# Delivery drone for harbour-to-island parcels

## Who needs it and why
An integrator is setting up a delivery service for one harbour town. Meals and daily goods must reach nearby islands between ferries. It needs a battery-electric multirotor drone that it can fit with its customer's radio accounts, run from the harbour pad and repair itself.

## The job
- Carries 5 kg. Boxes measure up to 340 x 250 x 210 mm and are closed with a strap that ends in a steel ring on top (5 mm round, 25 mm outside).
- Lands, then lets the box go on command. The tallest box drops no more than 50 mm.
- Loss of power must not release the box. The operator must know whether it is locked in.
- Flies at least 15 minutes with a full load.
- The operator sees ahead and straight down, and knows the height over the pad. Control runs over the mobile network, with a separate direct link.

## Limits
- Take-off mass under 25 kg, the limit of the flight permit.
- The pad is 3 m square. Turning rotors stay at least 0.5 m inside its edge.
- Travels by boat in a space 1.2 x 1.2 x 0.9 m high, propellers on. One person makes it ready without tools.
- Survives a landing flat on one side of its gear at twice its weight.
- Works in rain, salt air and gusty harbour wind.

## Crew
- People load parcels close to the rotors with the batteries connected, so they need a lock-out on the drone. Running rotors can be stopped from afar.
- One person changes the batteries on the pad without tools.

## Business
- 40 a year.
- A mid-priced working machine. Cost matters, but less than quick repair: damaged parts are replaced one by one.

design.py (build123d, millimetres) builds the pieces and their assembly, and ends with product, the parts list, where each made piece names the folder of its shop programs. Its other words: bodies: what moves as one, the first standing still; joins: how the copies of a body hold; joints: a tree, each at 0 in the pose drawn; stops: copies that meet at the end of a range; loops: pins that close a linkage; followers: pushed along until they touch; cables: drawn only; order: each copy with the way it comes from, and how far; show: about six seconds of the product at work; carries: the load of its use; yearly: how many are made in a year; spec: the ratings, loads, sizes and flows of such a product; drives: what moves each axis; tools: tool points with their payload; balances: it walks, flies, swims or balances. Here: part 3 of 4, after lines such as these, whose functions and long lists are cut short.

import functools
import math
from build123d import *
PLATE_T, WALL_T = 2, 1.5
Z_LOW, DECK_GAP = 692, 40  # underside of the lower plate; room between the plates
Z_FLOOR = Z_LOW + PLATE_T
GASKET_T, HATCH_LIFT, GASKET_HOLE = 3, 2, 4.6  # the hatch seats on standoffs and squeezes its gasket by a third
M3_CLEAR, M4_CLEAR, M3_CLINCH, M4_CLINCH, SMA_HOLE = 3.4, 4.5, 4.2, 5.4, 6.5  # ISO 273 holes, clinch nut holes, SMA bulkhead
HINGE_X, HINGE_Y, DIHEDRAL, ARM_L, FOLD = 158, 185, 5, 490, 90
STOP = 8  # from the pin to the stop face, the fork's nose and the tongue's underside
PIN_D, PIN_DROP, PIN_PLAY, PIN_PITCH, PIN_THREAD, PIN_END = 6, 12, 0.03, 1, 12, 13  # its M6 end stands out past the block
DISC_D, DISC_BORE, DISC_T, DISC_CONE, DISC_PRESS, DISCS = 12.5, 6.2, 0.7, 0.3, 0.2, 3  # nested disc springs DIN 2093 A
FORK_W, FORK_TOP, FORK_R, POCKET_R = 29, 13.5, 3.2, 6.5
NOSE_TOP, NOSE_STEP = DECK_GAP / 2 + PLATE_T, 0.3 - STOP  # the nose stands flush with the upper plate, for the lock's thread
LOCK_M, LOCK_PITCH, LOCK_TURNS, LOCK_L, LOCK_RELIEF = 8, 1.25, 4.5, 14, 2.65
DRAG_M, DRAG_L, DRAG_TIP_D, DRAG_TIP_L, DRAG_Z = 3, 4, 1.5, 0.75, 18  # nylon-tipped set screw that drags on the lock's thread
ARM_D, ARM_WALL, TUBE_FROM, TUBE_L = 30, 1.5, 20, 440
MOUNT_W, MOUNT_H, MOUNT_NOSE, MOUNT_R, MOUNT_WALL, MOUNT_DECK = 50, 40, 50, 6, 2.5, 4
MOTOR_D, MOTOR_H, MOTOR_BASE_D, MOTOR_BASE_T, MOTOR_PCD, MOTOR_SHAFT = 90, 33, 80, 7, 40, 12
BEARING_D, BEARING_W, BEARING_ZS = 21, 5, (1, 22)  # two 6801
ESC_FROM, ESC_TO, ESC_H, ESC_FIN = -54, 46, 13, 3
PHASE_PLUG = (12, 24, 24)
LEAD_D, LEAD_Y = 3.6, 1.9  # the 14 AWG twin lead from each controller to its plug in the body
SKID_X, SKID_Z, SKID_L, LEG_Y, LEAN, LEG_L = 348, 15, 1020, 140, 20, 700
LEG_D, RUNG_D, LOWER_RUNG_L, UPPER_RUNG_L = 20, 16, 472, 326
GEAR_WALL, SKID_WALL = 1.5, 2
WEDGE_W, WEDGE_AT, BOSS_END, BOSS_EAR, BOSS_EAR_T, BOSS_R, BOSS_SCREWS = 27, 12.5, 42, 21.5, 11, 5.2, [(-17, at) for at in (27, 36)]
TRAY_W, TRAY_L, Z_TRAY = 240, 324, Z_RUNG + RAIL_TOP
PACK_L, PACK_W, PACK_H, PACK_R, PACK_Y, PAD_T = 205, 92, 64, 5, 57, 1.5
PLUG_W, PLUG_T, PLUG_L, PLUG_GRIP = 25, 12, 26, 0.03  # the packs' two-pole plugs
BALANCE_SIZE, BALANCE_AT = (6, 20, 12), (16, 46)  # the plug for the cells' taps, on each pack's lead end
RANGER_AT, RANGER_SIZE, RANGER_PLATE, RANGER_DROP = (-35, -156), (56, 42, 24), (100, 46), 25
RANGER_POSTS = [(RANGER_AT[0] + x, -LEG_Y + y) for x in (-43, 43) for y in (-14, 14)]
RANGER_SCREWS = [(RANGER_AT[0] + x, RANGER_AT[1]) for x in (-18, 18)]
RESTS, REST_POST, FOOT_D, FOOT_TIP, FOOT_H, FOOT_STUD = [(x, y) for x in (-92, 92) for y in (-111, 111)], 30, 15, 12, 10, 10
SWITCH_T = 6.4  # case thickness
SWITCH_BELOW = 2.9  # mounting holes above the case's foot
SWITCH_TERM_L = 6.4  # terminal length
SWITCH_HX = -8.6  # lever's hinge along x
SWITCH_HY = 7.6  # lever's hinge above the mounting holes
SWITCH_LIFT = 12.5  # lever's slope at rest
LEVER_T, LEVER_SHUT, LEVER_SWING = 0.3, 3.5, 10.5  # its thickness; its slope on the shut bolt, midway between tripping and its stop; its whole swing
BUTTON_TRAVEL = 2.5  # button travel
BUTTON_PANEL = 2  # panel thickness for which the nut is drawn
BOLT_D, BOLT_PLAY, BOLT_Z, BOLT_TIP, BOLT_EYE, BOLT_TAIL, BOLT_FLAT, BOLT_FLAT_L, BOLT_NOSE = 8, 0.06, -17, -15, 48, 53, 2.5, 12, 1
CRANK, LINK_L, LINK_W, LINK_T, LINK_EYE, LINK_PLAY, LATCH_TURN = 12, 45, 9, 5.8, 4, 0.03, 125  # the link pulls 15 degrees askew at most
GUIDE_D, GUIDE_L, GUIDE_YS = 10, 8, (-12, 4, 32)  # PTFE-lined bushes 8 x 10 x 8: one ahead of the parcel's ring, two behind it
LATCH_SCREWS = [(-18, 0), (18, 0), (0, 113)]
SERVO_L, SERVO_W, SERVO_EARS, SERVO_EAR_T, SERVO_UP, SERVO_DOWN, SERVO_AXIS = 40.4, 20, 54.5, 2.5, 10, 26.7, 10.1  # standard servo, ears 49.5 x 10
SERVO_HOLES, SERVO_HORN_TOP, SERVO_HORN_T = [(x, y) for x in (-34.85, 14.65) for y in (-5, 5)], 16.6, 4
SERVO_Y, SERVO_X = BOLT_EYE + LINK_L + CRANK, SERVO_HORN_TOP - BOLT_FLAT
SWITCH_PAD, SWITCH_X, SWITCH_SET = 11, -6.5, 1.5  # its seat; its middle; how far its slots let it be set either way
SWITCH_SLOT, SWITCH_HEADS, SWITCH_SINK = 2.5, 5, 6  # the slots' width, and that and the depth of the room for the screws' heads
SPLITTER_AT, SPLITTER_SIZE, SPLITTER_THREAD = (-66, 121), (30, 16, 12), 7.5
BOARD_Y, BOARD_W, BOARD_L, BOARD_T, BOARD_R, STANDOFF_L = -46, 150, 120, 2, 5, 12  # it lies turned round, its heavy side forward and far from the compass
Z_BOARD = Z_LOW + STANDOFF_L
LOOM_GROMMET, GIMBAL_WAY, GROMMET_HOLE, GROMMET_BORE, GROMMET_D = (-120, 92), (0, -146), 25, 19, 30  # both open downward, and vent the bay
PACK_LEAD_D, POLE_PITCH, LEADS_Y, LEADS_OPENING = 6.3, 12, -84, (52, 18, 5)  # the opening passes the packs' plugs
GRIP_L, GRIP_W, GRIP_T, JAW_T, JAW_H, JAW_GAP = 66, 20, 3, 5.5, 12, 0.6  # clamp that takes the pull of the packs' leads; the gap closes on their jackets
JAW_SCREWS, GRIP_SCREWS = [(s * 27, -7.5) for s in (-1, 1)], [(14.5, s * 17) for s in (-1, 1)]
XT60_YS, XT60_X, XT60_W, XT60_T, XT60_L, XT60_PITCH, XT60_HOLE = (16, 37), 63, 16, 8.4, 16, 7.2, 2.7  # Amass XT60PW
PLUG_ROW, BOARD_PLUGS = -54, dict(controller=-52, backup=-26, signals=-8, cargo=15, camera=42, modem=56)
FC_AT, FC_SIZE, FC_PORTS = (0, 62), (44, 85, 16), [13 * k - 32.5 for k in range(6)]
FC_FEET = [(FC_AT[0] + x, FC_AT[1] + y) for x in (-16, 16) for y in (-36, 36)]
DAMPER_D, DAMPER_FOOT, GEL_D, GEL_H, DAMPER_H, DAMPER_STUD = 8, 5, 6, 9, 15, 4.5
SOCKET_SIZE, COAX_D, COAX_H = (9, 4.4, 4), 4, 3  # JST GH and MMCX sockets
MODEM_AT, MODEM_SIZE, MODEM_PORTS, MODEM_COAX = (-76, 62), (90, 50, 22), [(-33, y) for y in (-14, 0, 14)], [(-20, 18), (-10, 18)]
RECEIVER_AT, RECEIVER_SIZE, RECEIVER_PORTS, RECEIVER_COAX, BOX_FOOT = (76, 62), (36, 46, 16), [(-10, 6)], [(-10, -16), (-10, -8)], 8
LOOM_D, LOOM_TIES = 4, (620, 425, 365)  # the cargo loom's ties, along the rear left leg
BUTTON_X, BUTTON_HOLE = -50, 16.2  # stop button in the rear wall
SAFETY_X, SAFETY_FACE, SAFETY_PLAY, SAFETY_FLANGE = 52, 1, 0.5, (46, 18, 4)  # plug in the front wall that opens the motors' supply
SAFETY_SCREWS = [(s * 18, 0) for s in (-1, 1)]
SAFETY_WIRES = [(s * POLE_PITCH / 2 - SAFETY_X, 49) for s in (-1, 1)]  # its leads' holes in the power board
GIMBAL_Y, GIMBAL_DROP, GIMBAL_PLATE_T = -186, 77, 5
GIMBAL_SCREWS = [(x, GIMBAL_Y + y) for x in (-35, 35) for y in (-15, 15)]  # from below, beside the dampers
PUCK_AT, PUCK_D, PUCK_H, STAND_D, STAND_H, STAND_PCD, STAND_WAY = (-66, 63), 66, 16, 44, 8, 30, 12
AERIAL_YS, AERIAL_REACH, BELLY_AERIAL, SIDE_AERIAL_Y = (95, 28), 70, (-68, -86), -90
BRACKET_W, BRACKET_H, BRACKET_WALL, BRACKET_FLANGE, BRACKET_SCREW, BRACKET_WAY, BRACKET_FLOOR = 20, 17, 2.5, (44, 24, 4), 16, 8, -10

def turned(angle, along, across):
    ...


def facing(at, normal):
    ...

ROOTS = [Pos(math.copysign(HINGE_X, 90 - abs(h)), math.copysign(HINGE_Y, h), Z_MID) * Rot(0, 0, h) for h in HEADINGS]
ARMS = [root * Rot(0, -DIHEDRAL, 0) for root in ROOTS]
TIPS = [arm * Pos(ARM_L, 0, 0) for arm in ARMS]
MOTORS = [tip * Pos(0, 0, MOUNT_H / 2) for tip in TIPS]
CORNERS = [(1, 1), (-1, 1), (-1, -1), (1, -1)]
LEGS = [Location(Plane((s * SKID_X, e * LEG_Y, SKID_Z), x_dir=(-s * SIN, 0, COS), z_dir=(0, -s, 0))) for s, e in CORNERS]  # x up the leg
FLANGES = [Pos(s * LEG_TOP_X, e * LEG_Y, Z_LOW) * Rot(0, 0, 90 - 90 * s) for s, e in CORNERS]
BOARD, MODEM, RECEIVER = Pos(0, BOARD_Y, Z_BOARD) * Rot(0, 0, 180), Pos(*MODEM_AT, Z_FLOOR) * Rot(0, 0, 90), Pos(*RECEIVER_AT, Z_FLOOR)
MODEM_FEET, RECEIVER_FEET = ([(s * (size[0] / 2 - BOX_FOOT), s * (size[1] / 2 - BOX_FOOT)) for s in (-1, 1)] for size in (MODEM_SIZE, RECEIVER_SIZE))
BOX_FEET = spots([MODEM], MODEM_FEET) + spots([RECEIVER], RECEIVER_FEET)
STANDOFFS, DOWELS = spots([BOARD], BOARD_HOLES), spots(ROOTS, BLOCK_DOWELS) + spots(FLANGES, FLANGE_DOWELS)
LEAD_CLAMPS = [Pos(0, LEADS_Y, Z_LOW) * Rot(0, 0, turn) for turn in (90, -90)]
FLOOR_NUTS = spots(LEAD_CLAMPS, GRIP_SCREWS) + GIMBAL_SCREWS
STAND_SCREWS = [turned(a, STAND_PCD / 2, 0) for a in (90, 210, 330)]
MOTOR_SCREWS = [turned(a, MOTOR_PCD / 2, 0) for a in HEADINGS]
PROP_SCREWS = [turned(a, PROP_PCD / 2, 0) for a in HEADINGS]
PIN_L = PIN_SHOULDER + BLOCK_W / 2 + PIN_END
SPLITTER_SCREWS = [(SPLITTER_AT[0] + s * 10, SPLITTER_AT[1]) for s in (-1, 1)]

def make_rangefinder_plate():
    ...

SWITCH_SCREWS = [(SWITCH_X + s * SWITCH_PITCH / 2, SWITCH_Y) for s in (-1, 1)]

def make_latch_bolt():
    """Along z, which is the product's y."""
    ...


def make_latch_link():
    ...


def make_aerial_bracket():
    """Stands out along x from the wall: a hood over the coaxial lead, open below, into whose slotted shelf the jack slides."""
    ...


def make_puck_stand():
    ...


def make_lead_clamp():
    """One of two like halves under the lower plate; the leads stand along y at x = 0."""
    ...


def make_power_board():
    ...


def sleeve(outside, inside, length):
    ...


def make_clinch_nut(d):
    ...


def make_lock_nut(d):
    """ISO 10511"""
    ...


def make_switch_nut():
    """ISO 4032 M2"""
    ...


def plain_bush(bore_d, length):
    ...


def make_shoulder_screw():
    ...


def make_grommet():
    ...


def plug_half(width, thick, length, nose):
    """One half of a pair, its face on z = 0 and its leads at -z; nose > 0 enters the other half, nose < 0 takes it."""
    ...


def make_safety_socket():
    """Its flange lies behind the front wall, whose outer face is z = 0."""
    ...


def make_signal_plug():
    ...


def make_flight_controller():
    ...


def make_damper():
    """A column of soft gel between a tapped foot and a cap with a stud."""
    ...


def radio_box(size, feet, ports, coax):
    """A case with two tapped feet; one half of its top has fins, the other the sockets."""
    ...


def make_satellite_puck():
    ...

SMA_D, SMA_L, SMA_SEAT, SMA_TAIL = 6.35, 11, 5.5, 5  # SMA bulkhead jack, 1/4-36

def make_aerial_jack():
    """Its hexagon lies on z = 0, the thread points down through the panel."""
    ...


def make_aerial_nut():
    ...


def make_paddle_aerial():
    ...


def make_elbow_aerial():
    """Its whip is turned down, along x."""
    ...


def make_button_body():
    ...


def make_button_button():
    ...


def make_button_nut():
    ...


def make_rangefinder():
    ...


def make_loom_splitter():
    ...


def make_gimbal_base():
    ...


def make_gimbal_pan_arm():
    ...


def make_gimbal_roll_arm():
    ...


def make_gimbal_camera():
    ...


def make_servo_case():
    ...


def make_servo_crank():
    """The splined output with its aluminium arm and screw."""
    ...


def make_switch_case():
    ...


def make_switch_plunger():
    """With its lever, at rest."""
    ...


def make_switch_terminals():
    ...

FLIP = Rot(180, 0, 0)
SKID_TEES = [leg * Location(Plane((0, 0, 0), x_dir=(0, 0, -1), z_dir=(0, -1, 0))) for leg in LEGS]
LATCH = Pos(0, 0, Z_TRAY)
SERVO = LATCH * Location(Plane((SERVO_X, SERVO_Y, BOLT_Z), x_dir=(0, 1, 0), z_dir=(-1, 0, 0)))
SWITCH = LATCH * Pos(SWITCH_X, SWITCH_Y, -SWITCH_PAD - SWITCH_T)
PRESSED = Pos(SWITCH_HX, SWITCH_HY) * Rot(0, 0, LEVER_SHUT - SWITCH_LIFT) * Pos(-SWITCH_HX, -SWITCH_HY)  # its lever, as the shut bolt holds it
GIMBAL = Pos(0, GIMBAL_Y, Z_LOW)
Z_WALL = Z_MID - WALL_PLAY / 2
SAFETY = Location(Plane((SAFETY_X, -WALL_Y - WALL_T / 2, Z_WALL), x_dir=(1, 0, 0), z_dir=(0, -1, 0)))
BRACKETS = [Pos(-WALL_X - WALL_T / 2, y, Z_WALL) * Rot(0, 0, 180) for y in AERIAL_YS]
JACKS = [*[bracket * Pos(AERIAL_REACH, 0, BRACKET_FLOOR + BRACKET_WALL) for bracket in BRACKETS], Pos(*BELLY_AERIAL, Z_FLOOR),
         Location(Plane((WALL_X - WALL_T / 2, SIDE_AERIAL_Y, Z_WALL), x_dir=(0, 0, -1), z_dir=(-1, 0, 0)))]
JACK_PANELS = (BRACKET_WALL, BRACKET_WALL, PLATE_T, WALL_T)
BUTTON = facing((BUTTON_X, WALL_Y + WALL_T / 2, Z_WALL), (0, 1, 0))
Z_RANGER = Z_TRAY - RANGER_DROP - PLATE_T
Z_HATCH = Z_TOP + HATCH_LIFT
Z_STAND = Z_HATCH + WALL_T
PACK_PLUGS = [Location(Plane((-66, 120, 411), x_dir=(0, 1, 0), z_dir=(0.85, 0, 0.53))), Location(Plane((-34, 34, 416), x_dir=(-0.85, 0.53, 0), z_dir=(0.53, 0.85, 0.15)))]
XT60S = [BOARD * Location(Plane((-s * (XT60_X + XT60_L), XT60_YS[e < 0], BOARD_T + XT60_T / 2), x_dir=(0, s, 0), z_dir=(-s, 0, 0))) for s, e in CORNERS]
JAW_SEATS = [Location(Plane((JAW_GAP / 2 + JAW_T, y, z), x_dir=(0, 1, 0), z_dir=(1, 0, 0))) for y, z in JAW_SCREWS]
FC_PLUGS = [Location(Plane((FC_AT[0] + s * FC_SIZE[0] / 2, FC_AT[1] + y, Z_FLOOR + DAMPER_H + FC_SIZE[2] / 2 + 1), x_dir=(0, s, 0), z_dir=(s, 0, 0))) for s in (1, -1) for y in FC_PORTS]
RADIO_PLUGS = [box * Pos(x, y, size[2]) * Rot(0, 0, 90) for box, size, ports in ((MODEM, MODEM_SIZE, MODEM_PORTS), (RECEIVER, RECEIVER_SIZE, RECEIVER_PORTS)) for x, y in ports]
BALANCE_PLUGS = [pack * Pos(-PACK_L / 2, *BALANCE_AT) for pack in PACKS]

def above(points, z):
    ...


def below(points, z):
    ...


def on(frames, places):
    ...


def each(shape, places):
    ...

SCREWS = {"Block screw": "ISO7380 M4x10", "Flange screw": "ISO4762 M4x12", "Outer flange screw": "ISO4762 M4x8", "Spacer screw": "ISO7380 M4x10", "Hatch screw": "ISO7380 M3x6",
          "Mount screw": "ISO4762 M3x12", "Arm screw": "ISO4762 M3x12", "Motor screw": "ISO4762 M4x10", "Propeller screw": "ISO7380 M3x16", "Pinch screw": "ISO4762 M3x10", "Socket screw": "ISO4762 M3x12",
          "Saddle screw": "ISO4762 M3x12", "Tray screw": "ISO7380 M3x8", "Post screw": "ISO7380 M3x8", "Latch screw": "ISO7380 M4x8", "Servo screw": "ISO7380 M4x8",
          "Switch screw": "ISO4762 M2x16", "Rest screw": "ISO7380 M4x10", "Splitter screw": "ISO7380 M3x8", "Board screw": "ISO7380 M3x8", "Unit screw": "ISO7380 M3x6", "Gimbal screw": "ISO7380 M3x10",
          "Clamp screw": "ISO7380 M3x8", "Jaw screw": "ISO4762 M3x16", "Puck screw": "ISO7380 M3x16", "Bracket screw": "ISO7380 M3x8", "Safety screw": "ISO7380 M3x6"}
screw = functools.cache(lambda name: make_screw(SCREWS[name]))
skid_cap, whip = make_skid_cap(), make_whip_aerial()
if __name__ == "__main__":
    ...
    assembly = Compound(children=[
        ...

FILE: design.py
        *each(plain_bush(BOLT_D, GUIDE_L), on([LATCH], [facing((0, y, BOLT_Z), (0, 1, 0)) for y in GUIDE_YS])),  # Bolt bush
        *each(screw("Latch screw"), above(LATCH_SCREWS, Z_TRAY + PLATE_T)),  # Latch screw
        LATCH * Pos(0, 0, BOLT_Z) * Rot(-90, 0, 0) * make_latch_bolt(),  # Latch bolt-1
        LATCH * Location(Plane((-BOLT_FLAT - 0.1, BOLT_EYE + LINK_L / 2, BOLT_Z), x_dir=(0, 1, 0), z_dir=(-1, 0, 0))) * make_latch_link(),  # Latch link-1
        *each(make_shoulder_screw(), on([LATCH], [facing((-BOLT_FLAT, y, BOLT_Z), (-1, 0, 0)) for y in (BOLT_EYE, BOLT_EYE + LINK_L)])),  # Link screw
        SERVO * make_servo_case(),  # Servo case-1
        SERVO * make_servo_crank(),  # Servo crank-1
        *each(screw("Servo screw"), on([SERVO], below(SERVO_HOLES, 0))),  # Servo screw
        SWITCH * make_switch_case(),  # Latch switch-1
        SWITCH * PRESSED * make_switch_plunger(),  # Switch plunger-1
        SWITCH * make_switch_terminals(),  # Switch terminals-1
        *each(screw("Switch screw"), above(SWITCH_SCREWS, Z_TRAY - SWITCH_SINK)),  # Switch screw
        *each(make_switch_nut(), below(SWITCH_SCREWS, Z_TRAY - SWITCH_PAD - SWITCH_T)),  # Switch nut
        Pos(*SPLITTER_AT, Z_TRAY) * make_loom_splitter(),  # Loom splitter-1
        *each(screw("Splitter screw"), above(SPLITTER_SCREWS, Z_TRAY + PLATE_T)),  # Splitter screw
        *each(sleeve(6, 3, RANGER_DROP), above(RANGER_POSTS, Z_TRAY - RANGER_DROP)),  # Rangefinder post
        Pos(0, 0, Z_RANGER) * make_rangefinder_plate(),  # Rangefinder plate-1
        Pos(*RANGER_AT, Z_RANGER) * make_rangefinder(),  # Rangefinder-1
        *each(screw("Post screw"), above(RANGER_POSTS, Z_TRAY + PLATE_T) + below(RANGER_POSTS, Z_RANGER) + above(RANGER_SCREWS, Z_RANGER + PLATE_T)),  # Post screw
        *each(sleeve(M3_CLINCH, 3, STANDOFF_L), above(STANDOFFS, Z_LOW)),  # Standoff
        BOARD * make_power_board(),  # Power board-1
        *each(screw("Board screw"), above(STANDOFFS, Z_BOARD + BOARD_T)),  # Board screw
        *each(plug_half(XT60_W, XT60_T, XT60_L, -7), XT60S),  # Arm power socket
        *each(plug_half(XT60_W, XT60_T, XT60_L - 4, 7), on(XT60S, [FLIP])),  # Arm power plug
        SAFETY * make_safety_socket(),  # Safety socket-1
        *each(screw("Safety screw"), on([SAFETY], above(SAFETY_SCREWS, 0))),  # Safety screw
        SAFETY * Pos(0, 0, SAFETY_FACE) * FLIP * plug_half(PLUG_W, PLUG_T, PLUG_L, -10),  # Safety plug-1
        *each(make_grommet(), above([LOOM_GROMMET, GIMBAL_WAY], Z_FLOOR)),  # Grommet
        *each(make_clinch_nut(3), above(FLOOR_NUTS, Z_FLOOR)),  # Floor nut
        *each(make_lead_clamp(), LEAD_CLAMPS),  # Lead clamp
        *each(screw("Clamp screw"), on(LEAD_CLAMPS, below(GRIP_SCREWS, -GRIP_T))),  # Clamp screw
        *each(screw("Jaw screw"), on(LEAD_CLAMPS[:1], JAW_SEATS)),  # Jaw screw
        *each(make_lock_nut(3), on(LEAD_CLAMPS[1:], JAW_SEATS)),  # Jaw nut
        *each(make_damper(), above(FC_FEET, Z_FLOOR)),  # Damper
        Pos(*FC_AT, Z_FLOOR + DAMPER_H) * make_flight_controller(),  # Flight controller-1
        *each(make_signal_plug(), FC_PLUGS + RADIO_PLUGS),  # Signal plug
        MODEM * radio_box(MODEM_SIZE, MODEM_FEET, MODEM_PORTS, MODEM_COAX),  # Modem-1
        RECEIVER * radio_box(RECEIVER_SIZE, RECEIVER_FEET, RECEIVER_PORTS, RECEIVER_COAX),  # Receiver-1
        *each(screw("Unit screw"), below(FC_FEET + BOX_FEET, Z_LOW)),  # Unit screw
        BUTTON * make_button_body(),  # Stop button body-1
        BUTTON * make_button_button(),  # Stop button-1
        BUTTON * Pos(0, 0, BUTTON_PANEL - WALL_T) * make_button_nut(),  # Stop button nut-1
        GIMBAL * make_gimbal_base(),  # Gimbal base-1
        GIMBAL * make_gimbal_pan_arm(),  # Gimbal pan arm-1
        GIMBAL * make_gimbal_roll_arm(),  # Gimbal roll arm-1
        GIMBAL * make_gimbal_camera(),  # Camera-1
        *each(screw("Gimbal screw"), below(GIMBAL_SCREWS, Z_LOW - GIMBAL_PLATE_T)),  # Gimbal screw
        Pos(*PUCK_AT, Z_STAND) * make_puck_stand(),  # Puck stand-1
        Pos(*PUCK_AT, Z_STAND + STAND_H) * make_satellite_puck(),  # Satellite puck-1
        *each(screw("Puck screw"), on([Pos(*PUCK_AT)], below(STAND_SCREWS, Z_HATCH))),  # Puck screw
        *each(make_aerial_bracket(), BRACKETS),  # Aerial bracket
        *each(make_clinch_nut(3), on(BRACKETS, [facing((-WALL_T, s * BRACKET_SCREW, 0), (-1, 0, 0)) for s in (-1, 1)])),  # Bracket nut
        *each(screw("Bracket screw"), on(BRACKETS, [facing((BRACKET_FLANGE[2], s * BRACKET_SCREW, 0), (1, 0, 0)) for s in (-1, 1)])),  # Bracket screw
        *each(make_aerial_jack(), JACKS),  # Aerial jack
        *each(make_aerial_nut(), [jack * Pos(0, 0, -panel) for jack, panel in zip(JACKS, JACK_PANELS)]),  # Aerial nut
        JACKS[0] * Pos(0, 0, -SMA_SEAT) * make_paddle_aerial(),  # Paddle aerial-1
        *each(whip, on(JACKS[1:3], [Pos(0, 0, -SMA_SEAT)])),  # Whip aerial
        JACKS[3] * Pos(0, 0, -SMA_SEAT) * make_elbow_aerial(),  # Elbow aerial-1
    ])


# ================================================================ product
def n(name, *numbers):
    return [f"{name}-{k}" for k in numbers]


def upto(name, count, first=1):
    return n(name, *range(first, first + count))


def share(name, k, count):
    """The copies that fall to unit k, where each unit has count of them."""
    return upto(name, count, k * count + 1)


def point(place, x=0, y=0, z=0):
    return [round(v, 3) for v in (place * Pos(x, y, z)).position]


def way(place, x, y, z):
    return [round(v, 5) for v in ((place * Pos(x, y, z)).position - place.position).normalized()]


def tapped(d, points, z0, z1, male=False):
    return [{"male": male, "d": d, "pitch": {3: 0.5, 4: 0.7, 16: 1, SMA_D: 0.706}[d], "from": [x, y, z0], "to": [x, y, z1]} for x, y in points]


def made(name, material="aluminium 6061-T6", finish="#2b2d30 anodised aluminium", **more):
    return {name: {"folder": name.lower().replace(" ", "_"), "material": material, "finish": finish, **more}}


def bought(name, what, material, finish, grams, **more):
    return {name: {"bought": what, "material": material, "finish": finish, "grams": grams, **more}}


MOTOR = "brushless outrunner motor 8114, 100 KV, 36N42P, 50 V 30 A, shaft 12"
GIMBAL_UNIT = "brushless gimbal motor unit, three axes, direct drive, with camera, 12 V 5 W"
SERVO_UNIT = "hobby servo standard 60 g, digital, 180 deg, 3 N m, with aluminium arm 12 mm"
SWITCH_UNIT = "subminiature microswitch with lever, 20 x 10, 5 A, solder"
BUTTON_UNIT = "panel push button 16 mm, latching, flush, changeover, 3 A"  # holds the throttles off while the safety plug goes in, wired on its make contact
PACK_UNIT = "lithium polymer battery pack 6S 22.2 V 22 Ah 25C, with protection board and thermistor"
JACK_UNIT = "SMA bulkhead jack with nut, on an RG316 lead"
CENTRE, CARBON = [(0, 0)], 0.00155  # g a cubic millimetre
AERIAL_THREAD = tapped(SMA_D, CENTRE, 0, SMA_SEAT - SMA_L)

PIECES = {}

for entry in [
    *map(made, ["Lower plate", "Upper plate", "Hatch", "Front wall", "Rear wall", "Left wall", "Right wall", "Motor mount", "Propeller washer", "Leg socket", "Rung tee",
                "Skid tee", "Tray rail", "Rail cap", "Tray", "Latch frame", "Latch link", "Rangefinder plate"]),
    made("Root block", threads=[{"male": False, "d": LOCK_M, "pitch": LOCK_PITCH, "from": [0, 0, NOSE_TOP], "to": [0, 0, FORK_TOP]},
                                {"male": False, "d": DRAG_M, "pitch": 0.5, "from": [STOP, 0, DRAG_Z], "to": [LOCK_M / 2, 0, DRAG_Z]}]),
    # At 20 kg, 2 g on one skid's tip bends it to 290 MPa, and a level touchdown at 1.5 m/s bends the legs to 480; the tube bears 600.
    *[bought(name, f"roll-wrapped carbon fibre tube {d} x {d - 2 * wall_t:g}, ground and lacquered, cut to {length}, ends sealed", "carbon fibre", "#2b2d30 plastic", round(CARBON * math.pi * (d - wall_t) * wall_t * length))
      for name, d, wall_t, length in (("Arm tube", ARM_D, ARM_WALL, TUBE_L), ("Leg", LEG_D, GEAR_WALL, LEG_L), ("Skid", LEG_D, SKID_WALL, SKID_L),
                                      ("Lower rung", RUNG_D, GEAR_WALL, LOWER_RUNG_L), ("Upper rung", RUNG_D, GEAR_WALL, UPPER_RUNG_L))],
    made("Arm socket", finish="clear anodised aluminium"),
    made("Hinge pin", "alloy steel 42CrMo4", "nickel", threads=[{"male": True, "d": PIN_D, "pitch": PIN_PITCH, "from": [0, 0, -PIN_L], "to": [0, 0, PIN_THREAD - PIN_L]}]),
    # a hand's 100 N at the arm's tip puts 2.1 kN on the lock screw's cone
    made("Lock screw", "alloy steel 42CrMo4", "nickel", threads=[{"male": True, "d": LOCK_M, "pitch": LOCK_PITCH, "from": [0, 0, 0], "to": [0, 0, LOCK_L - LOCK_RELIEF]}]),
    made("Latch bolt", "stainless steel 303", "stainless steel"),
    made("Grip pad", "rubber EPDM", "black rubber"),
    made("Hatch gasket", "foam", "black rubber"),
    made("Aerial bracket", "PA12", "black plastic"),
    made("Puck stand", "PA12", "black plastic"),
    made("Lead clamp", "PA12", "black plastic"),
    made("Power board", "FR4", "green"),
    {name: {"bought": size, "material": "stainless steel A2", "finish": "stainless steel"} for name, size in SCREWS.items()},
    {name: {"bought": "CLINCH M3"} for name in ("Bracket nut", "Floor nut")},
    {name: {"bought": size} for name, size in (("Flange nut", "CLINCH M4"), ("Jaw nut", "ISO10511 M3"), ("Standoff", f"STANDOFF M3x{STANDOFF_L}"), ("Hatch nut", f"STANDOFF M3x{PLATE_T + HATCH_LIFT}"))},
    {name: {"bought": size, "material": "stainless steel A2", "finish": "stainless steel"} for name, size in (("Hinge nut", "ISO10511 M6"), ("Switch nut", "ISO4032 M2"), ("Dowel", "ISO2338 3x6"))},
    bought("Drag screw", "set screw with nylon tip M3 x 4, socket 1.5", "stainless steel A2", "stainless steel", 0.15, threads=tapped(DRAG_M, CENTRE, DRAG_TIP_L, DRAG_L, male=True)),
    bought("Spacer", "aluminium round spacer M4 x 40, threaded, outside 8", "aluminium", "#a01820 anodised aluminium", 4.1, threads=tapped(4, CENTRE, 0, DECK_GAP)),
    bought("Rangefinder post", "aluminium round spacer M3 x 25, threaded, outside 6", "aluminium", "black anodised", 1.5, threads=tapped(3, CENTRE, 0, RANGER_DROP)),
    bought("Hinge bush", "flanged composite bush 6 x 8 x 8, flange 12", "mild steel strip with sintered bronze and PTFE lining", "tin-plated steel", 1.8),
    *[bought(name, f"wrapped composite bush {size}", "mild steel strip with sintered bronze and PTFE lining", "tin-plated steel", 1.7) for name, size in (("Plain hinge bush", "6 x 8 x 10"), ("Bolt bush", "8 x 10 x 8"))],
    bought("Friction washer", "friction washer 8.1 x 15 x 1.5, phenolic fabric laminate", "phenolic laminate", "#5a3a22 plastic", 0.3),
    bought("Hinge washer", "hardened washer 6.4 x 14 x 1, stainless", "stainless steel 420", "stainless steel", 0.9),
    bought("Disc spring", "disc spring DIN 2093 A, 12.5 x 6.2 x 0.7, 660 N, stainless", "stainless spring steel 301", "stainless steel", 0.5, flexible=True),
    bought("Rest post", "aluminium round spacer M4 x 30, threaded, outside 8", "aluminium", "black anodised", 3.1, threads=tapped(4, CENTRE, 0, REST_POST)),
    bought("Rest foot", "rubber foot with stud 15 x 10, M4 x 10, 9 kg", "rubber", "black rubber", 4, threads=tapped(4, CENTRE, 0, FOOT_STUD, male=True)),
    bought("Cable bush", "polyurethane bush 18 x 20 x 7", "TPU", "black plastic", 0.5),
    bought("Tube rivet", "blind rivet 3.2 x 8, dome, stainless, grip 3.5 to 5", "stainless steel A2", "stainless steel", 0.7, set=True),
    bought("Link screw", "shoulder screw 4 x 6, M3 x 4.5, stainless", "stainless steel A2", "stainless steel", 1.7, threads=tapped(3, CENTRE, -0.8, -4.5, male=True)),
    bought("Motor base", MOTOR, "aluminium 7075", "black anodised", 70, threads=tapped(4, MOTOR_SCREWS, 0, MOTOR_BASE_T)),
    bought("Motor stator", MOTOR, "electrical steel", "dark grey steel", 125),
    bought("Motor windings", MOTOR, "copper", "copper", 75),
    bought("Motor bearing", MOTOR, "bearing steel", "steel", 6),
    bought("Motor bell", MOTOR, "aluminium and steel", "black anodised", 90, threads=tapped(3, PROP_SCREWS, MOTOR_H, BEARING_ZS[1] + BEARING_W + 0.5)),
    bought("Motor magnets", MOTOR, "neodymium", "nickel", 45),
    bought("Propeller CCW", "carbon propeller 29 x 9.5 inch, anticlockwise", "carbon fibre", "#55595d plastic", 97),
    bought("Propeller CW", "carbon propeller 29 x 9.5 inch, clockwise", "carbon fibre", "#55595d plastic", 97),
    bought("Speed controller", "brushless speed controller 60 A, 6 to 12 cells, potted, opto input, with position lamp", "aluminium", "aluminium", 85),
    bought("Controller tie", "cable tie 4.8 x 200, nylon, 220 N, black", "pa66", "black plastic", 1.4, flexible=True),
    bought("Loom tie", "cable tie 4.8 x 200, nylon, 220 N, black", "pa66", "black plastic", 0.8, flexible=True),
    bought("Phase plug", "three-pole connector pair with 4 mm contacts, 60 A", "pa66", "#e8703a plastic", 9),
    bought("Rear skid cap", "rubber end cap for 20 mm tube, red", "rubber EPDM", "#b8392c rubber", 16),
    bought("Front skid cap", "rubber end cap for 20 mm tube, black", "rubber EPDM", "black rubber", 16),
    bought("Battery pack", PACK_UNIT, "lithium polymer", "#6a6d72 plastic", 2458),
    bought("Balance plug", "JST XH connector plug, 7 pins", "pa66", "white plastic", 2),
    bought("Battery strap", "hook-and-loop battery strap 20 x 400 with buckle", "fabric", "black fabric", 9, flexible=True),
    bought("Pack plug", "two-pole anti-spark battery connector, socket half, 7 mm contacts, 150 A", "pa66", "#f0c040 plastic", 11),
    bought("Supply plug", "two-pole battery connector, pin half, 7 mm contacts, 150 A", "pa66", "#f0c040 plastic", 10),
    bought("Safety socket", "two-pole anti-spark panel connector, socket half with flange, 7 mm contacts, 150 A", "pa66", "#f0c040 plastic", 14,
           threads=tapped(3, SAFETY_SCREWS, -WALL_T, -WALL_T - SAFETY_FLANGE[2])),
    bought("Safety plug", "two-pole connector, pin half, 7 mm contacts, bridged, 150 A", "pa66", "#b3261e plastic", 22),
    bought("Arm power socket", "XT60PW board connector, 60 A", "pa66", "#f0c040 plastic", 4),
    bought("Arm power plug", "XT60 connector, 60 A", "pa66", "#f0c040 plastic", 3.5),
    bought("Signal plug", "JST GH connector plug, 6 pins", "pbt", "white plastic", 0.2),
    bought("Servo case", SERVO_UNIT, "pa6, glass-filled", "black plastic", 58),
    bought("Servo crank", SERVO_UNIT, "aluminium", "#a01820 anodised aluminium", 4, threads=tapped(3, [(-CRANK, 0)], SERVO_HORN_TOP, SERVO_HORN_TOP - SERVO_HORN_T)),
    bought("Latch switch", SWITCH_UNIT, "pbt", "black plastic", 1.3),
    bought("Switch terminals", SWITCH_UNIT, "brass", "silver-plated", 0.28),
    bought("Switch plunger", SWITCH_UNIT, "stainless steel 301", "stainless steel", 0.15),
    bought("Loom splitter", "sealed 8-pole splitter connector, 3 A", "pa66", "black plastic", 8, threads=tapped(3, [(-10, 0), (10, 0)], 0, -SPLITTER_THREAD)),
    bought("Rangefinder", "laser rangefinder sensor 100 m, 5 V 1 W, IP67", "aluminium", "black anodised", 77, threads=tapped(3, [(x - RANGER_AT[0], 0) for x, y in RANGER_SCREWS], 0, -8)),
    bought("Grommet", "rubber grommet 19 x 25 x 30, 2 mm panel", "rubber", "black rubber", 2.7, flexible=True),
    bought("Damper", "silicone gel mount 8 x 15 M3, stud and tapped hole, 0.4 N/mm", "silicone", "#7fa6c9 rubber", 1.3,
           threads=tapped(3, CENTRE, 0, DAMPER_FOOT - 0.4) + tapped(3, CENTRE, DAMPER_H, DAMPER_H + DAMPER_STUD, male=True)),
    bought("Flight controller", "flight controller with three inertial sensors, barometer and two supply inputs, 5 V 3 W", "aluminium", "#d9691e anodised aluminium", 60,
           threads=tapped(3, [(x - FC_AT[0], y - FC_AT[1]) for x, y in FC_FEET], 0, 6)),
    bought("Modem", "LTE modem and mission computer, 12 V 6 W", "aluminium", "dark grey anodised", 110, threads=tapped(3, MODEM_FEET, 0, 8)),
    bought("Receiver", "2.4 GHz control receiver, 5 V 1 W", "aluminium", "dark grey anodised", 28, threads=tapped(3, RECEIVER_FEET, 0, 8)),
    bought("Stop button body", BUTTON_UNIT, "stainless steel 304", "stainless steel", 13.7, threads=tapped(16, CENTRE, 0, -15, male=True)),
    bought("Stop button", BUTTON_UNIT, "stainless steel 304", "red paint", 2.3),
    bought("Stop button nut", BUTTON_UNIT, "nickel brass", "nickel", 2.4, threads=tapped(16, CENTRE, -BUTTON_PANEL, -BUTTON_PANEL - 3)),
    bought("Gimbal base", GIMBAL_UNIT, "aluminium", "black anodised", 45),
    bought("Gimbal pan arm", GIMBAL_UNIT, "aluminium", "black anodised", 22),
    bought("Gimbal roll arm", GIMBAL_UNIT, "aluminium", "black anodised", 18),
    bought("Camera", GIMBAL_UNIT, "aluminium", "#3c4044 anodised aluminium", 35),
    bought("Satellite puck", "RTK GNSS receiver and compass sensor, centimetre grade, 5 V 1 W", "ASA", "#45484c plastic", 49, threads=tapped(3, STAND_SCREWS, 0, 7)),
    bought("Aerial jack", JACK_UNIT, "brass", "gold", 3, threads=tapped(SMA_D, CENTRE, 0, -SMA_L, male=True)),
    bought("Aerial nut", JACK_UNIT, "brass", "gold", 0.4, threads=tapped(SMA_D, CENTRE, 0, -2)),
    bought("Paddle aerial", "LTE paddle antenna 120 mm, SMA", "TPE", "black plastic", 16, threads=AERIAL_THREAD),
    bought("Whip aerial", "whip antenna 104 mm, SMA", "TPE", "black plastic", 8, threads=AERIAL_THREAD),
    bought("Elbow aerial", "right-angle whip antenna 130 mm, SMA", "TPE", "black plastic", 10, threads=AERIAL_THREAD),
]:
    PIECES.update(entry)

FOUR = range(4)
PROPELLERS = ["Propeller CCW-1", "Propeller CW-1", "Propeller CCW-2", "Propeller CW-2"]
PARKED = [-30, 60, -30, 60]  # rotor angles at which the folded blades pass one another
LOCK_OPEN = round(360 * LOCK_TURNS)
CRANK_END = turned(LATCH_TURN, CRANK, 0)
BOLT_TRAVEL = CRANK - CRANK_END[0] + LINK_L - math.sqrt(LINK_L ** 2 - CRANK_END[1] ** 2)
BODIES, JOINTS, STOPS, DRIVES, JOINS = {"frame": ["Lower plate-1"]}, [], [], [], []
for k in FOUR:
    i, root = k + 1, ROOTS[k]
    socket, block, mount, arm_tube = (f"{name}-{i}" for name in ("Arm socket", "Root block", "Motor mount", "Arm tube"))
    BODIES[f"arm {i}"] = [socket, arm_tube, mount, *[f"{name}-{i}" for name in ("Motor base", "Motor stator", "Motor windings", "Speed controller", "Phase plug", "Hinge bush", "Plain hinge bush", "Friction washer")],
                          *[c for name, count in (("Tube rivet", 2), ("Arm screw", 4), ("Mount screw", 4), ("Motor bearing", 2), ("Motor screw", 4), ("Controller tie", 3)) for c in share(name, k, count)]]
    BODIES[f"rotor {i}"] = [f"Motor bell-{i}", f"Motor magnets-{i}", PROPELLERS[k], f"Propeller washer-{i}", *share("Propeller screw", k, 4)]
    BODIES[f"lock {i}"] = [f"Lock screw-{i}"]
    JOINTS += [{"name": f"lock {i}", "type": "screw", "on": "frame", "moves": f"lock {i}", "at": point(root), "axis": [0, 0, 1], "pitch": LOCK_PITCH, "range": [0, 2 * LOCK_OPEN], "comes_out": True,
                "holds_by": [f"Drag screw-{i}", f"Lock screw-{i}"]},
               {"name": f"fold {i}", "type": "hinge", "on": "frame", "moves": f"arm {i}", "at": point(root, z=-PIN_DROP), "axis": way(root, 0, 1, 0), "range": [0, FOLD],
                "after": {f"lock {i}": LOCK_OPEN, f"rotor {i}": PARKED[k]}, "holds_by": [f"Lock screw-{i}", socket]},
               {"name": f"rotor {i}", "type": "hinge", "on": f"arm {i}", "moves": f"rotor {i}", "at": point(MOTORS[k]), "axis": way(MOTORS[k], 0, 0, 1)}]
    STOPS += [{"joint": f"fold {i}", "at": at, "between": [socket, block]} for at in (0, FOLD)]
    # hover at 20 kg: 2,830 rpm and 1.6 N m; flat out, at the flight controller's current limit: 3,800 rpm, 2.9 N m, 30 A and 90 N, 1.8 times a rotor's share of the weight
    DRIVES += [{"joint": f"rotor {i}", "by": [f"Motor stator-{i}", f"Motor magnets-{i}"], "rated": 1.9, "peak": 2.9, "speed": 22800}]
    JOINS += [[arm_tube, socket, "clamp"], [arm_tube, mount, "clamp"], [f"Phase plug-{i}", mount, "glue"], [f"Hinge bush-{i}", socket, "press"], [f"Plain hinge bush-{i}", socket, "press"],
              *[[dowel, held, "press"] for held, at in ((block, k), (f"Leg socket-{i}", k + 4)) for dowel in share("Dowel", at, 2)],
              *[[tie, held, "tie"] for tie in share("Controller tie", k, 3) for held in (mount, f"Speed controller-{i}")],
              [f"Cable bush-{i}", block, "glue"], [f"Arm power socket-{i}", "Power board-1", "solder"],
              [f"Arm power plug-{i}", f"Arm power socket-{i}", "press"]]  # held by its spring contacts, and pulled by hand
    rung = 1 if CORNERS[k][1] > 0 else 2
    JOINS += [[f"Leg-{i}", clamp, "clamp"] for clamp in (f"Leg socket-{i}", f"Rung tee-{i}", f"Rung tee-{i + 4}", f"Skid tee-{i}")]
    JOINS += [[f"Lower rung-{rung}", f"Rung tee-{i}", "clamp"], [f"Upper rung-{rung}", f"Rung tee-{i + 4}", "clamp"], [f"Skid-{1 if CORNERS[k][0] > 0 else 2}", f"Skid tee-{i}", "clamp"],
              [f"Lower rung-{k % 2 + 1}", f"Rail cap-{i}", "clamp"], [f"Lower rung-{k % 2 + 1}", f"Tray rail-{k // 2 + 1}", "clamp"],
              *[[f"Battery strap-{i}", f"{held}-{k // 2 + 1}", "tie"] for held in ("Battery pack", "Grip pad")]]  # a buckled strap through the tray's slots, round pack, pad and tray
for i in (1, 2):
    JOINS += [[f"Rear skid cap-{i}", f"Skid-{i}", "press"], [f"Front skid cap-{i}", f"Skid-{i}", "press"], [f"Grip pad-{i}", "Tray-1", "glue"], [f"Balance plug-{i}", f"Battery pack-{i}", "glue"],
              [f"Pack plug-{i}", f"Supply plug-{i}", "press"]]  # held by its spring contacts, and pulled by hand
JOINS += [[c, "Lower plate-1", "press"] for c in upto("Flange nut", 8) + upto("Floor nut", 8) + upto("Standoff", 6)] + [[c, "Upper plate-1", "press"] for c in upto("Hatch nut", 8)]
JOINS += [[c, "Left wall-1", "press"] for c in upto("Bracket nut", 4)]  # these nuts and standoffs clinch: the sheet flows into their grooves, which are not drawn
JOINS += [[c, unit, "press"] for c, unit in zip(upto("Signal plug", 16), ["Flight controller-1"] * 12 + ["Modem-1"] * 3 + ["Receiver-1"])]  # each is held by its latch
JOINS += [[c, "Leg-2", "tie"] for c in upto("Loom tie", 3)] + [[c, "Lower plate-1", "snap"] for c in upto("Grommet", 2)]
JOINS += [[f"{side} wall-1", plate, "glue"] for side in ("Front", "Rear", "Left", "Right") for plate in ("Lower plate-1", "Upper plate-1")]  # bedded in butyl sealant, which never sets and parts by hand; the tabs hold the walls
JOINS += [["Safety plug-1", "Safety socket-1", "press"], ["Hatch gasket-1", "Upper plate-1", "glue"], *[[c, "Latch frame-1", "press"] for c in upto("Bolt bush", 3)]]

BODIES.update({"crank": ["Servo crank-1", "Link screw-2"], "link": ["Latch link-1"], "bolt": ["Latch bolt-1", "Link screw-1"], "plunger": ["Switch plunger-1"], "button": ["Stop button-1"],
               "pan": ["Gimbal pan arm-1"], "roll": ["Gimbal roll arm-1"], "camera": ["Camera-1"]})
EYE = point(GIMBAL, z=-GIMBAL_DROP)
JOINTS += [{"name": "latch", "type": "hinge", "on": "frame", "moves": "crank", "at": point(LATCH, 0, SERVO_Y, BOLT_Z), "axis": [1, 0, 0], "range": [0, LATCH_TURN]},
           {"name": "latch link", "type": "hinge", "on": "crank", "moves": "link", "at": point(LATCH, 0, SERVO_Y - CRANK, BOLT_Z), "axis": [1, 0, 0]},
           {"name": "latch bolt", "type": "slide", "on": "frame", "moves": "bolt", "at": point(LATCH, 0, 0, BOLT_Z), "axis": [0, 1, 0], "range": [0, round(BOLT_TRAVEL, 2)]},
           {"name": "latch switch", "type": "hinge", "on": "frame", "moves": "plunger", "at": point(SWITCH, SWITCH_HX, SWITCH_HY, SWITCH_T / 2), "axis": [0, 0, 1],
            "range": [SWITCH_LIFT - LEVER_SHUT - LEVER_SWING, SWITCH_LIFT - LEVER_SHUT]},
           {"name": "stop button", "type": "slide", "on": "frame", "moves": "button", "at": point(BUTTON), "axis": [0, -1, 0], "range": [0, BUTTON_TRAVEL], "holds_by": ["Stop button body-1", "Stop button-1"]},
           {"name": "pan", "type": "hinge", "on": "frame", "moves": "pan", "at": EYE, "axis": [0, 0, 1], "range": [-135, 135]},
           {"name": "roll", "type": "hinge", "on": "pan", "moves": "roll", "at": EYE, "axis": [0, 1, 0], "range": [-30, 30]},
           {"name": "tilt", "type": "hinge", "on": "roll", "moves": "camera", "at": EYE, "axis": [1, 0, 0], "range": [-25, 90]}]
# the servo's rated third of its stall torque pulls the bolt with 80 N; a dry ring with 70 N on it (parcel and strap) holds it back with 42, the bushes with 22
DRIVES += [{"joint": "latch", "by": ["Servo case-1", "Servo crank-1"], "rated": 1, "peak": 3, "speed": 350},
           *[{"joint": joint, "by": pair, "rated": 0.04, "peak": 0.08, "speed": 90}
             for joint, pair in (("pan", ["Gimbal base-1", "Gimbal pan arm-1"]), ("roll", ["Gimbal pan arm-1", "Gimbal roll arm-1"]), ("tilt", ["Gimbal roll arm-1", "Camera-1"]))]]


# ---- order of assembly
OVER, UNDER = [0, 0, 1], [0, 0, -1]


def put(copies, side=None, travel=20):
    return {"put": [copies] if isinstance(copies, str) else copies, **({"from": side, "travel": travel} if side else {})}


def aside(name, steps, side=None, travel=20, path=None):
    return [{"group": name, "steps": steps}, {"put": [f"@{name}"], "path": path} if path else put(f"@{name}", side, travel)]


def trestle(a, b, rung):
    """Two legs with their rungs and tees. Each tube goes home on its seat's floor, so the tubes' lengths set the gear's shape."""
    down = {k: way(LEGS[k], -1, 0, 0) for k in (a, b)}
    tees = lambda level: [put(f"Rung tee-{k + 1 + level}", [CORNERS[k][0], 0, 0], 35) for k in (a, b)]
    return [put(f"Leg-{a + 1}", down[a], 40), *aside(f"upper rung {rung}", [put(f"Upper rung-{rung}"), *tees(4)], down[a], 520),
            *aside(f"lower rung {rung}", [put(f"Lower rung-{rung}"), *tees(0)], down[a], 310), put(f"Leg-{b + 1}", down[b], 460)]


def skid_steps(rear, front, i):
    """The tees are set on their skid at the legs' spacing, and clamped once the legs are home."""
    return aside(f"skid {i}", [put(f"Skid-{i}"), put(f"Skid tee-{rear + 1}", [0, 1, 0], 400), put(f"Skid tee-{front + 1}", [0, -1, 0], 400),
                               put(f"Rear skid cap-{i}", [0, 1, 0], 30), put(f"Front skid cap-{i}", [0, -1, 0], 30)], way(LEGS[rear], -1, 0, 0), 40)


def arm_steps(k):
    """The controller's leads go down the tube plugs first, and on through the root block as the arm is offered up."""
    i, arm = k + 1, ARMS[k]
    out, up, down, head, nut = (way(arm, *side) for side in ((1, 0, 0), (0, 0, 1), (0, 0, -1), (0, 1, 0), (0, -1, 0)))
    motor = [f"Motor {part}-{i}" for part in ("base", "stator", "windings", "bell", "magnets")] + share("Motor bearing", k, 2)
    steps = [put(f"Arm socket-{i}"), put(f"Hinge bush-{i}", head, 10), put(f"Plain hinge bush-{i}", nut, 12), put(f"Friction washer-{i}", nut, 5), put(f"Arm tube-{i}", out, 55),
             put(f"Motor mount-{i}", out, 50), put(share("Arm screw", k, 4) + share("Mount screw", k, 4), up), put(share("Tube rivet", k, 2), down), put(motor, up), put(share("Motor screw", k, 4), down, 45),
             put(f"Speed controller-{i}", down), {"put": share("Controller tie", k, 3), "in_place": "tied"}, put(f"Phase plug-{i}", out)]
    return [put(f"Drag screw-{i}", way(ROOTS[k], 1, 0, 0), 8), *aside(f"arm {i}", steps, way(ROOTS[k], 1, 0, 0), 25), put(f"Hinge pin-{i}", head, 60),
            *[put(c, nut, 15) for c in (f"Hinge washer-{i}", *share("Disc spring", k, DISCS), f"Hinge nut-{i}")], put(f"Lock screw-{i}", OVER)]


ORDER = [
    put("Lower plate-1"), put(upto("Flange nut", 8) + upto("Floor nut", 8), OVER), put(upto("Standoff", 6), UNDER), put(upto("Grommet", 2), OVER, 10),
    *[step for k in FOUR for step in aside(f"block {k + 1}", [put(f"Root block-{k + 1}"), put(share("Dowel", k, 2), UNDER, 8), put(f"Cable bush-{k + 1}", way(ROOTS[k], 1, 0, 0), 25)], OVER)],
    put(upto("Block screw", 16), UNDER), put("Aerial jack-3", OVER), put("Aerial nut-3", UNDER),
    *aside("board", [put("Power board-1"), put(upto("Arm power socket", 4), OVER)], OVER), put(upto("Board screw", 6), OVER),
    put("Lead clamp-1", [0, 1, 0]), put("Lead clamp-2", [0, -1, 0]), put(upto("Jaw screw", 2), [0, 1, 0]), put(upto("Jaw nut", 2), [0, -1, 0], 8), put(upto("Clamp screw", 4), UNDER),
    *aside("controller", [put("Flight controller-1"), put(upto("Damper", 4), UNDER, 8)], OVER), put(["Modem-1", "Receiver-1"], OVER), put(upto("Unit screw", 8), UNDER),
    put(["Gimbal base-1", "Gimbal pan arm-1", "Gimbal roll arm-1", "Camera-1"], UNDER), put(upto("Gimbal screw", 4), UNDER),
    *[step for k in FOUR for step in aside(f"leg socket {k + 1}", [put(f"Leg socket-{k + 1}"), put(share("Dowel", k + 4, 2), OVER, 8)], UNDER)],
    put(upto("Outer flange screw", 8), UNDER), put(upto("Spacer", 8), OVER), put(upto("Flange screw", 8), UNDER),
    *trestle(0, 1, 1), *trestle(2, 3, 2), *skid_steps(0, 3, 1), *skid_steps(1, 2, 2),
    *[step for k in FOUR for step in (put(share("Socket screw", k, len(BOSS_SCREWS)), way(FLANGES[k], 0, -1, 0)), put(share("Pinch screw", k, 3) + share("Pinch screw", k + 4, 3), way(LEGS[k], 0, 0, 1)),
                                      put(upto("Pinch screw", 2, 25 + 2 * k), way(SKID_TEES[k], 0, 0, 1)), put(f"Pinch screw-{33 + k}", way(SKID_TEES[k], 0, 1, 0)))],
    put("Front wall-1", OVER, 45),  # each wall stands in soft sealant on the lower plate before the upper one comes
    put("Safety socket-1", [0, 1, 0]), put(upto("Safety screw", 2), [0, -1, 0]),
    *aside("rear wall", [put("Rear wall-1"), put(["Stop button body-1", "Stop button-1"], [0, 1, 0], 40), put("Stop button nut-1", [0, -1, 0], 35)], OVER, 45),
    *aside("left wall", [put("Left wall-1"), put(upto("Bracket nut", 4), [1, 0, 0])], OVER, 45),
    *aside("right wall", [put("Right wall-1"), put("Aerial jack-4", [-1, 0, 0]), put("Aerial nut-4", [1, 0, 0])], OVER, 45),
    *aside("roof", [put("Upper plate-1"), put(upto("Hatch nut", 8), UNDER), put("Hatch gasket-1", OVER)], OVER), put(upto("Block screw", 16, 17) + upto("Spacer screw", 8), OVER),
    *[step for k in FOUR for step in arm_steps(k)],
    *aside("tray", [
        put("Tray-1"), put(upto("Grip pad", 2), OVER), put([*upto("Tray rail", 2), "Loom splitter-1", *upto("Rangefinder post", 4), *upto("Rest post", 4)], UNDER),
        put(upto("Tray screw", 6) + upto("Splitter screw", 2) + upto("Post screw", 4) + upto("Rest screw", 4), OVER), put(upto("Rest foot", 4), UNDER),
        *aside("latch", [put("Latch frame-1"), put("Bolt bush-1", [0, -1, 0], 30), {"put": ["Bolt bush-2"], "path": [[0, 12, 0], [0, 0, -20]]}, put("Bolt bush-3", [0, 1, 0], 12),
                         put("Latch bolt-1", [0, 1, 0], 60), put(["Servo case-1", "Servo crank-1"], UNDER, 30), put(upto("Servo screw", 4), [1, 0, 0], 35),
                         put("Latch link-1", [-1, 0, 0]), put(upto("Link screw", 2), [-1, 0, 0]), put(["Latch switch-1", "Switch plunger-1", "Switch terminals-1"], [0, -1, 0]),
                         put(upto("Switch screw", 2), OVER, 25), put(upto("Switch nut", 2), UNDER, 8)], UNDER),
        put(upto("Latch screw", 3), OVER)], path=[[0, 0, 45], [0, -330, 0]]),
    put(upto("Rail cap", 4), UNDER), put(upto("Saddle screw", 8), UNDER),
    *aside("rangefinder", [put("Rangefinder plate-1"), put("Rangefinder-1", UNDER), put(upto("Post screw", 2, 9), OVER)], UNDER), put(upto("Post screw", 4, 5), UNDER),
    {"put": upto("Loom tie", 3), "in_place": "tied"},
    *[step for i in (1, 2) for step in aside(f"bracket {i}", [put(f"Aerial bracket-{i}"), {"put": [f"Aerial jack-{i}"], "path": [[20, 0, 0], [0, 0, -20]]}, put(f"Aerial nut-{i}", UNDER)], [-1, 0, 0])],
    put(upto("Bracket screw", 4), [-1, 0, 0]), put(["Paddle aerial-1", *upto("Whip aerial", 2)], UNDER, 10), put("Elbow aerial-1", [1, 0, 0], 10),
    *[{"put": [f"Arm power plug-{k + 1}"], "path": [[10 * s, 0, 0], [0, 0, 12], [-20 * s, 0, 0], [0, 0, 30]]} for k, (s, e) in enumerate(CORNERS)],  # all plugs go in through the hatch's opening
    put(upto("Signal plug", 6), [1, 0, 0], 8), put(upto("Signal plug", 6, 7), [-1, 0, 0], 8), put(upto("Signal plug", 4, 13), OVER, 8),
    *aside("hatch", [put("Hatch-1"), put("Puck stand-1", OVER), put("Satellite puck-1", OVER), put(upto("Puck screw", 3), UNDER)], OVER), put(upto("Hatch screw", 8), OVER),
    *[step for i, e in ((1, 1), (2, -1)) for step in aside(f"pack {i}", [put(f"Battery pack-{i}"), put(f"Balance plug-{i}", [-1, 0, 0])], path=[[0, 0, 10], [0, e * 220, 0]])],
    {"put": upto("Battery strap", 4), "in_place": "threaded"},
    put(upto("Supply plug", 2), [-1, 0, 0]), *[put(f"Pack plug-{k + 1}", way(PACK_PLUGS[k], 0, 0, -1), 15) for k in (0, 1)],
    *[put(copies, way(MOTORS[k], 0, 0, 1)) for k in FOUR for copies in (PROPELLERS[k], f"Propeller washer-{k + 1}", share("Propeller screw", k, 4))],
    put("Safety plug-1", [0, -1, 0]),
]


# Rails, all from the power board, which is lacquered:
#   44.4 V (50.4 full) from two like 6S packs in series, 8 AWG, anti-spark plugs with plus on the square side: 50 A in hover, 120 A at the limit; copper and plugs bear the 140 A of full packs
#   motor bus, from the packs past the shunt and through the safety plug, which opens it alone: 35 A at most to each speed controller (60 A fuse, XT60, 14 AWG), three phase leads on to its motor
#   5 V 1.5 A, own fuse and regulator: the flight controller alone, and through it receiver and satellite puck
#   second 5 V 1.5 A, own fuse and regulator: the flight controller's other input; the rangefinder, behind a resettable fuse
#   6.8 V 3 A, own fuse and regulator: latch servo
#   12 V 1.2 A, own fuse and regulator: modem, and gimbal camera with its own drivers and encoders, each behind a resettable fuse
# Signals, all at the flight controller: one opto-coupled lead to each speed controller; serial leads to receiver, modem, puck and gimbal;
#   pack volts and amps, servo pulse, latch switch and rangefinder pass through the board, the last three down the cargo loom.
# Stopping: the safety plug is pulled while the crew works under the rotors, and cuts the motor bus.
#   The stop button closes the flight controller's safety input, which holds all four throttle outputs off while the plug goes in;
#   a broken lead stops nothing. Running rotors are stopped from afar, by the transmitter's stop switch through the receiver, or through the modem.
RED, BLACK, GREY, ORANGE = "#b3261e rubber", "black rubber", "#55585c rubber", "#e8703a rubber"


def lead(d, finish, corners, bodies=()):
    """A cable through corners, rounded to 3.5 diameters; bodies names those of its first corners, the rest are on the frame."""
    corners = [Vector(*c) for c in corners]
    bodies = [*bodies, *["frame"] * len(corners)]
    runs = [(b - a).normalized() for a, b in zip(corners, corners[1:])]
    stations = [(bodies[0], corners[0], runs[0])]
    for body, corner, before, after in zip(bodies[1:], corners[1:], runs, runs[1:]):
        reach = 3.5 * d * math.tan(math.radians(before.get_angle(after)) / 2)
        stations += [(body, corner - before * reach, before), (body, corner + after * reach, after)] if reach > 1 else [(body, corner, (before + after).normalized())]
    stations += [(bodies[len(runs)], corners[-1], runs[-1])]
    return {"d": d, "finish": finish, "through": [[body, [round(v, 2) for v in at], [round(v, 3) for v in run]] for body, at, run in stations]}


def beside(corners, gap):
    """The same route, gap to its left in plan."""
    corners = [Vector(*c) for c in corners]
    lefts = [Vector(a.Y - b.Y, b.X - a.X).normalized() for a, b in zip(corners, corners[1:])]
    return [tuple(c + (p + q) * (gap / (1 + p.dot(q)))) for c, p, q in zip(corners, lefts[:1] + lefts, lefts + lefts[-1:])]


def port(k, out=0):
    return point((FC_PLUGS + RADIO_PLUGS)[k], z=SOCKET_SIZE[2] + out)


def board_plug(name, z=Z_BOARD + BOARD_T):
    return point(BOARD, BOARD_PLUGS[name], PLUG_ROW, z - Z_BOARD)


def coax(box, size, at, z=None):
    return point(box, *at, z - Z_FLOOR if z else size[2] + COAX_H)


CABLES = []
for k, (s, e) in enumerate(CORNERS):
    arm, tip, plug = f"arm {k + 1}", TIPS[k], XT60S[k]
    inside = [point(ROOTS[k], -24, 0, -1.5), point(ROOTS[k], -62, 0, -1.5), (s * 146, e * 108, 710), (s * 146, *point(plug)[1:]), point(plug, z=XT60_L + 10)]  # its bow is the slack for the fold
    for side, colour in ((1, RED), (-1, BLACK)):
        y = side * LEAD_Y
        CABLES += [lead(LEAD_D, colour, [point(tip, 18, y, -MOUNT_H / 2), point(tip, 18, y), point(ARMS[k], 14, y, -2), *beside(inside, -y), point(plug, -side * XT60_PITCH / 2, 0, XT60_L - 4)], [arm] * 3)]
    number = (5, 10, 6, 0)[k]
    run = [(s * 100, 108, 728), (s * 56, port(number)[1], 724)] if e > 0 else [(s * 102, -100, 727), (s * 84, -10, 727), (s * 52, port(number)[1] - 6, 723)]
    CABLES += [lead(2.4, GREY, [point(tip, 24, 0, -MOUNT_H / 2), point(tip, 24, 0, 5), point(ARMS[k], 14, 0, 1.2), point(ROOTS[k], -24, 0, 2.5), point(ROOTS[k], -66, 0, 6),
                                *run, port(number, 10), port(number)], [arm] * 3)]
    x, low, high = MOUNT_NOSE + PHASE_PLUG[0] / 2, -(MOUNT_H + ESC_H) / 2, (MOUNT_H + MOTOR_BASE_T) / 2
    for y in (-7, 0, 7):
        CABLES += [lead(2.8, ORANGE, [point(tip, ESC_TO, y, low), point(tip, x, y, low), point(tip, x, y, -3 - PHASE_PLUG[2] / 2)], [arm] * 3),
                   lead(2.8, ORANGE, [point(tip, x, y, PHASE_PLUG[2] / 2 - 3), point(tip, x, y, high), point(tip, math.sqrt(MOTOR_BASE_D ** 2 / 4 - y * y), y, high)], [arm] * 3)]
RISE, BELLY, RIBBON = (-20, 83), 656, 0.55  # the four leads rise side by side, and run forward under the belly; their pitch there, as a share of the clamp's
for side, colour in ((-1, RED), (1, BLACK)):
    pole = side * POLE_PITCH / 2  # across either plug
    CABLES += [lead(PACK_LEAD_D, colour, [(-PACK_L / 2, 80 + pole, 326), (-158, 88 + pole, 322), point(PACK_PLUGS[0], pole, 0, -80), point(PACK_PLUGS[0], pole, 0, -PLUG_L)]),
               lead(PACK_LEAD_D, colour, [(-PACK_L / 2, -PACK_Y + pole, 326), (-160, -PACK_Y + pole, 318), (-146, -52 + pole, 384), point(PACK_PLUGS[1], pole, 0, -66), point(PACK_PLUGS[1], pole, 0, -PLUG_L)])]
    for plug, x in zip(PACK_PLUGS, (pole - POLE_PITCH, POLE_PITCH - pole)):
        CABLES += [lead(PACK_LEAD_D, colour, [point(plug, pole, 0, PLUG_L), point(plug, pole, 0, PLUG_L + 24), *[(RISE[0] + RIBBON * x, RISE[1], z) for z in (540, BELLY)],
                                              (RIBBON * x, -30, BELLY), (x, LEADS_Y, BELLY), (x, LEADS_Y, Z_BOARD)])]
CABLES += [lead(2, BLACK, [point(plug, -BALANCE_SIZE[0] / 2, 0, BALANCE_SIZE[2] / 2), *[point(plug, x, y, 22) for x, y in ((-BALANCE_SIZE[0] / 2, 0), (-16, -14))], point(plug, -16, -24, 6), point(plug, 0, -24, 6)])
           for plug in BALANCE_PLUGS]
CABLES += [lead(PACK_LEAD_D, RED, [point(BOARD, x, y, BOARD_T), point(BOARD, x, y, 24.5), (-x, -123.5, Z_BOARD + 24.5), (-x, -161, Z_WALL), point(SAFETY, -x - SAFETY_X, 0, SAFETY_FACE - PLUG_L)])
           for x, y in SAFETY_WIRES]  # the motor bus, out to the safety plug and back
SPLIT_X, SPLIT_Y, SPLIT_Z = *SPLITTER_AT, Z_TRAY - SPLITTER_SIZE[2] / 2
HUG = -(LEG_D + LOOM_D) / 2 - 0.1
GIMBAL_LEAD = GIMBAL_Y + 23, Z_LOW - 19.5  # where the leads enter the back of its sprung plate
CABLES += [
    lead(LOOM_D, RED, [board_plug("cargo"), board_plug("cargo", 728), (-108, 4, 728), (*LOOM_GROMMET, 720), (*LOOM_GROMMET, 672), *[point(LEGS[1], at, 0, off) for at, off in
         ((645, HUG), (570, HUG), (530, -15), (475, -15), (440, HUG), (395, HUG), (350, HUG), (320, -15), (284, -15))], (-200, 125, 281), (-135, 122, 265), (SPLIT_X, SPLIT_Y, 265), (SPLIT_X, SPLIT_Y, Z_TRAY - SPLITTER_SIZE[2])]),
    lead(2, ORANGE, [(SPLIT_X + 15, SPLIT_Y, SPLIT_Z), (-40, SPLIT_Y, SPLIT_Z), (-22, 128, 284), (16, 128, 282), point(SERVO, 23, 0, -22.7), point(SERVO, SERVO_AXIS, 0, -22.7)]),
    *[lead(1.3, colour, [(x, SPLIT_Y - 8, SPLIT_Z), (x, 90, SPLIT_Z), (x, y, 280), (SWITCH_X + tag, y, Z_TRAY - SWITCH_PAD - SWITCH_T / 2), point(SWITCH, tag, -SWITCH_BELOW - SWITCH_TERM_L, SWITCH_T / 2)])
      for x, y, tag, colour in ((-62, -44, -8, BLACK), (-65, -48, 0.8, GREY))],
    lead(3, BLACK, [(-76, SPLIT_Y - 8, SPLIT_Z), (-76, 90, SPLIT_Z), (-76, -70, 280), (RANGER_AT[0], -100, 260), (RANGER_AT[0], RANGER_AT[1] + RANGER_SIZE[1] / 2, 260)]),
    *[lead(2.4, colour, [board_plug(name), board_plug(name, z), (port(number, out)[0], 16, z), port(number, out), port(number)])
      for name, number, out, z, colour in (("signals", 1, 14, 730, GREY), ("backup", 2, 19, 733, RED), ("controller", 3, 26, 730, RED))],
    lead(2.4, GREY, [port(4), port(4, 14), (52, 78, 728), port(15, 14), port(15)]),
    lead(3, BLACK, [(*PUCK_AT, Z_STAND + STAND_H), (*PUCK_AT, 722), port(9, 12), port(9)]),
    lead(2.4, GREY, [port(8), port(8, 12), (-52, 46, 731), port(12, 11), port(12)]),
    lead(2.4, RED, [board_plug("modem"), board_plug("modem", 732), port(13, 12), port(13)]),
    *[lead(1.5, RED, [point(BUTTON, tag, 0, -33), point(BUTTON, tag, 0, -50), (BUTTON_X + 6 + x, port(11)[1] + x, port(11)[2]), point(FC_PLUGS[11], -x, 0, SOCKET_SIZE[2])]) for tag, x in ((0, -1), (4, 1))],
    *[lead(2.4, colour, [*start, (x, -120, 728), (x, GIMBAL_WAY[1], 728), (x, GIMBAL_WAY[1], GIMBAL_LEAD[1]), (x, *GIMBAL_LEAD)])
      for x, colour, start in ((2.7, GREY, [port(7), port(7, 12), (-32, 14, 733)]), (0, RED, [board_plug("camera"), board_plug("camera", 722), (-30, -30, 728)]),
                               (-2.7, BLACK, [port(14), port(14, 11), (-72, -10, 731)]))],
    *[lead(1.8, BLACK, [coax(MODEM, MODEM_SIZE, at), coax(MODEM, MODEM_SIZE, at, 730), (-128, y + bow, 731), (-142, y, 726), point(bracket, -10, 0, -1), point(bracket, 14, 0, -1),
                        point(bracket, 40, 0, -3), point(bracket, AERIAL_REACH - 2.5, 0, -4)]) for bracket, y, at, bow in zip(BRACKETS, AERIAL_YS, MODEM_COAX[::-1], (-14, 4))],
    lead(1.8, BLACK, [coax(RECEIVER, RECEIVER_SIZE, RECEIVER_COAX[1]), coax(RECEIVER, RECEIVER_SIZE, RECEIVER_COAX[1], 724), (110, 40, 724), (128, -70, 724), (134, SIDE_AERIAL_Y, 722),
                      point(JACKS[3], -12, 0, 3.5), point(JACKS[3], -2.5, 0, 3.5)]),

    lead(1.8, BLACK, [coax(RECEIVER, RECEIVER_SIZE, RECEIVER_COAX[0]), coax(RECEIVER, RECEIVER_SIZE, RECEIVER_COAX[0], 722), (64, 28, 722), (58, 24, 697.5), (-50, -40, 697.5), (BELLY_AERIAL[0], -66, 697.5),
                      point(JACKS[2], 0, 2.5, 3.5)]),
]


def spin(turns, parked=False):
    return {f"rotor {k + 1}": (-1) ** k * 360 * turns + parked * PARKED[k] for k in FOUR}


def all_four(joint, value):
    return {f"{joint} {k + 1}": value for k in FOUR}
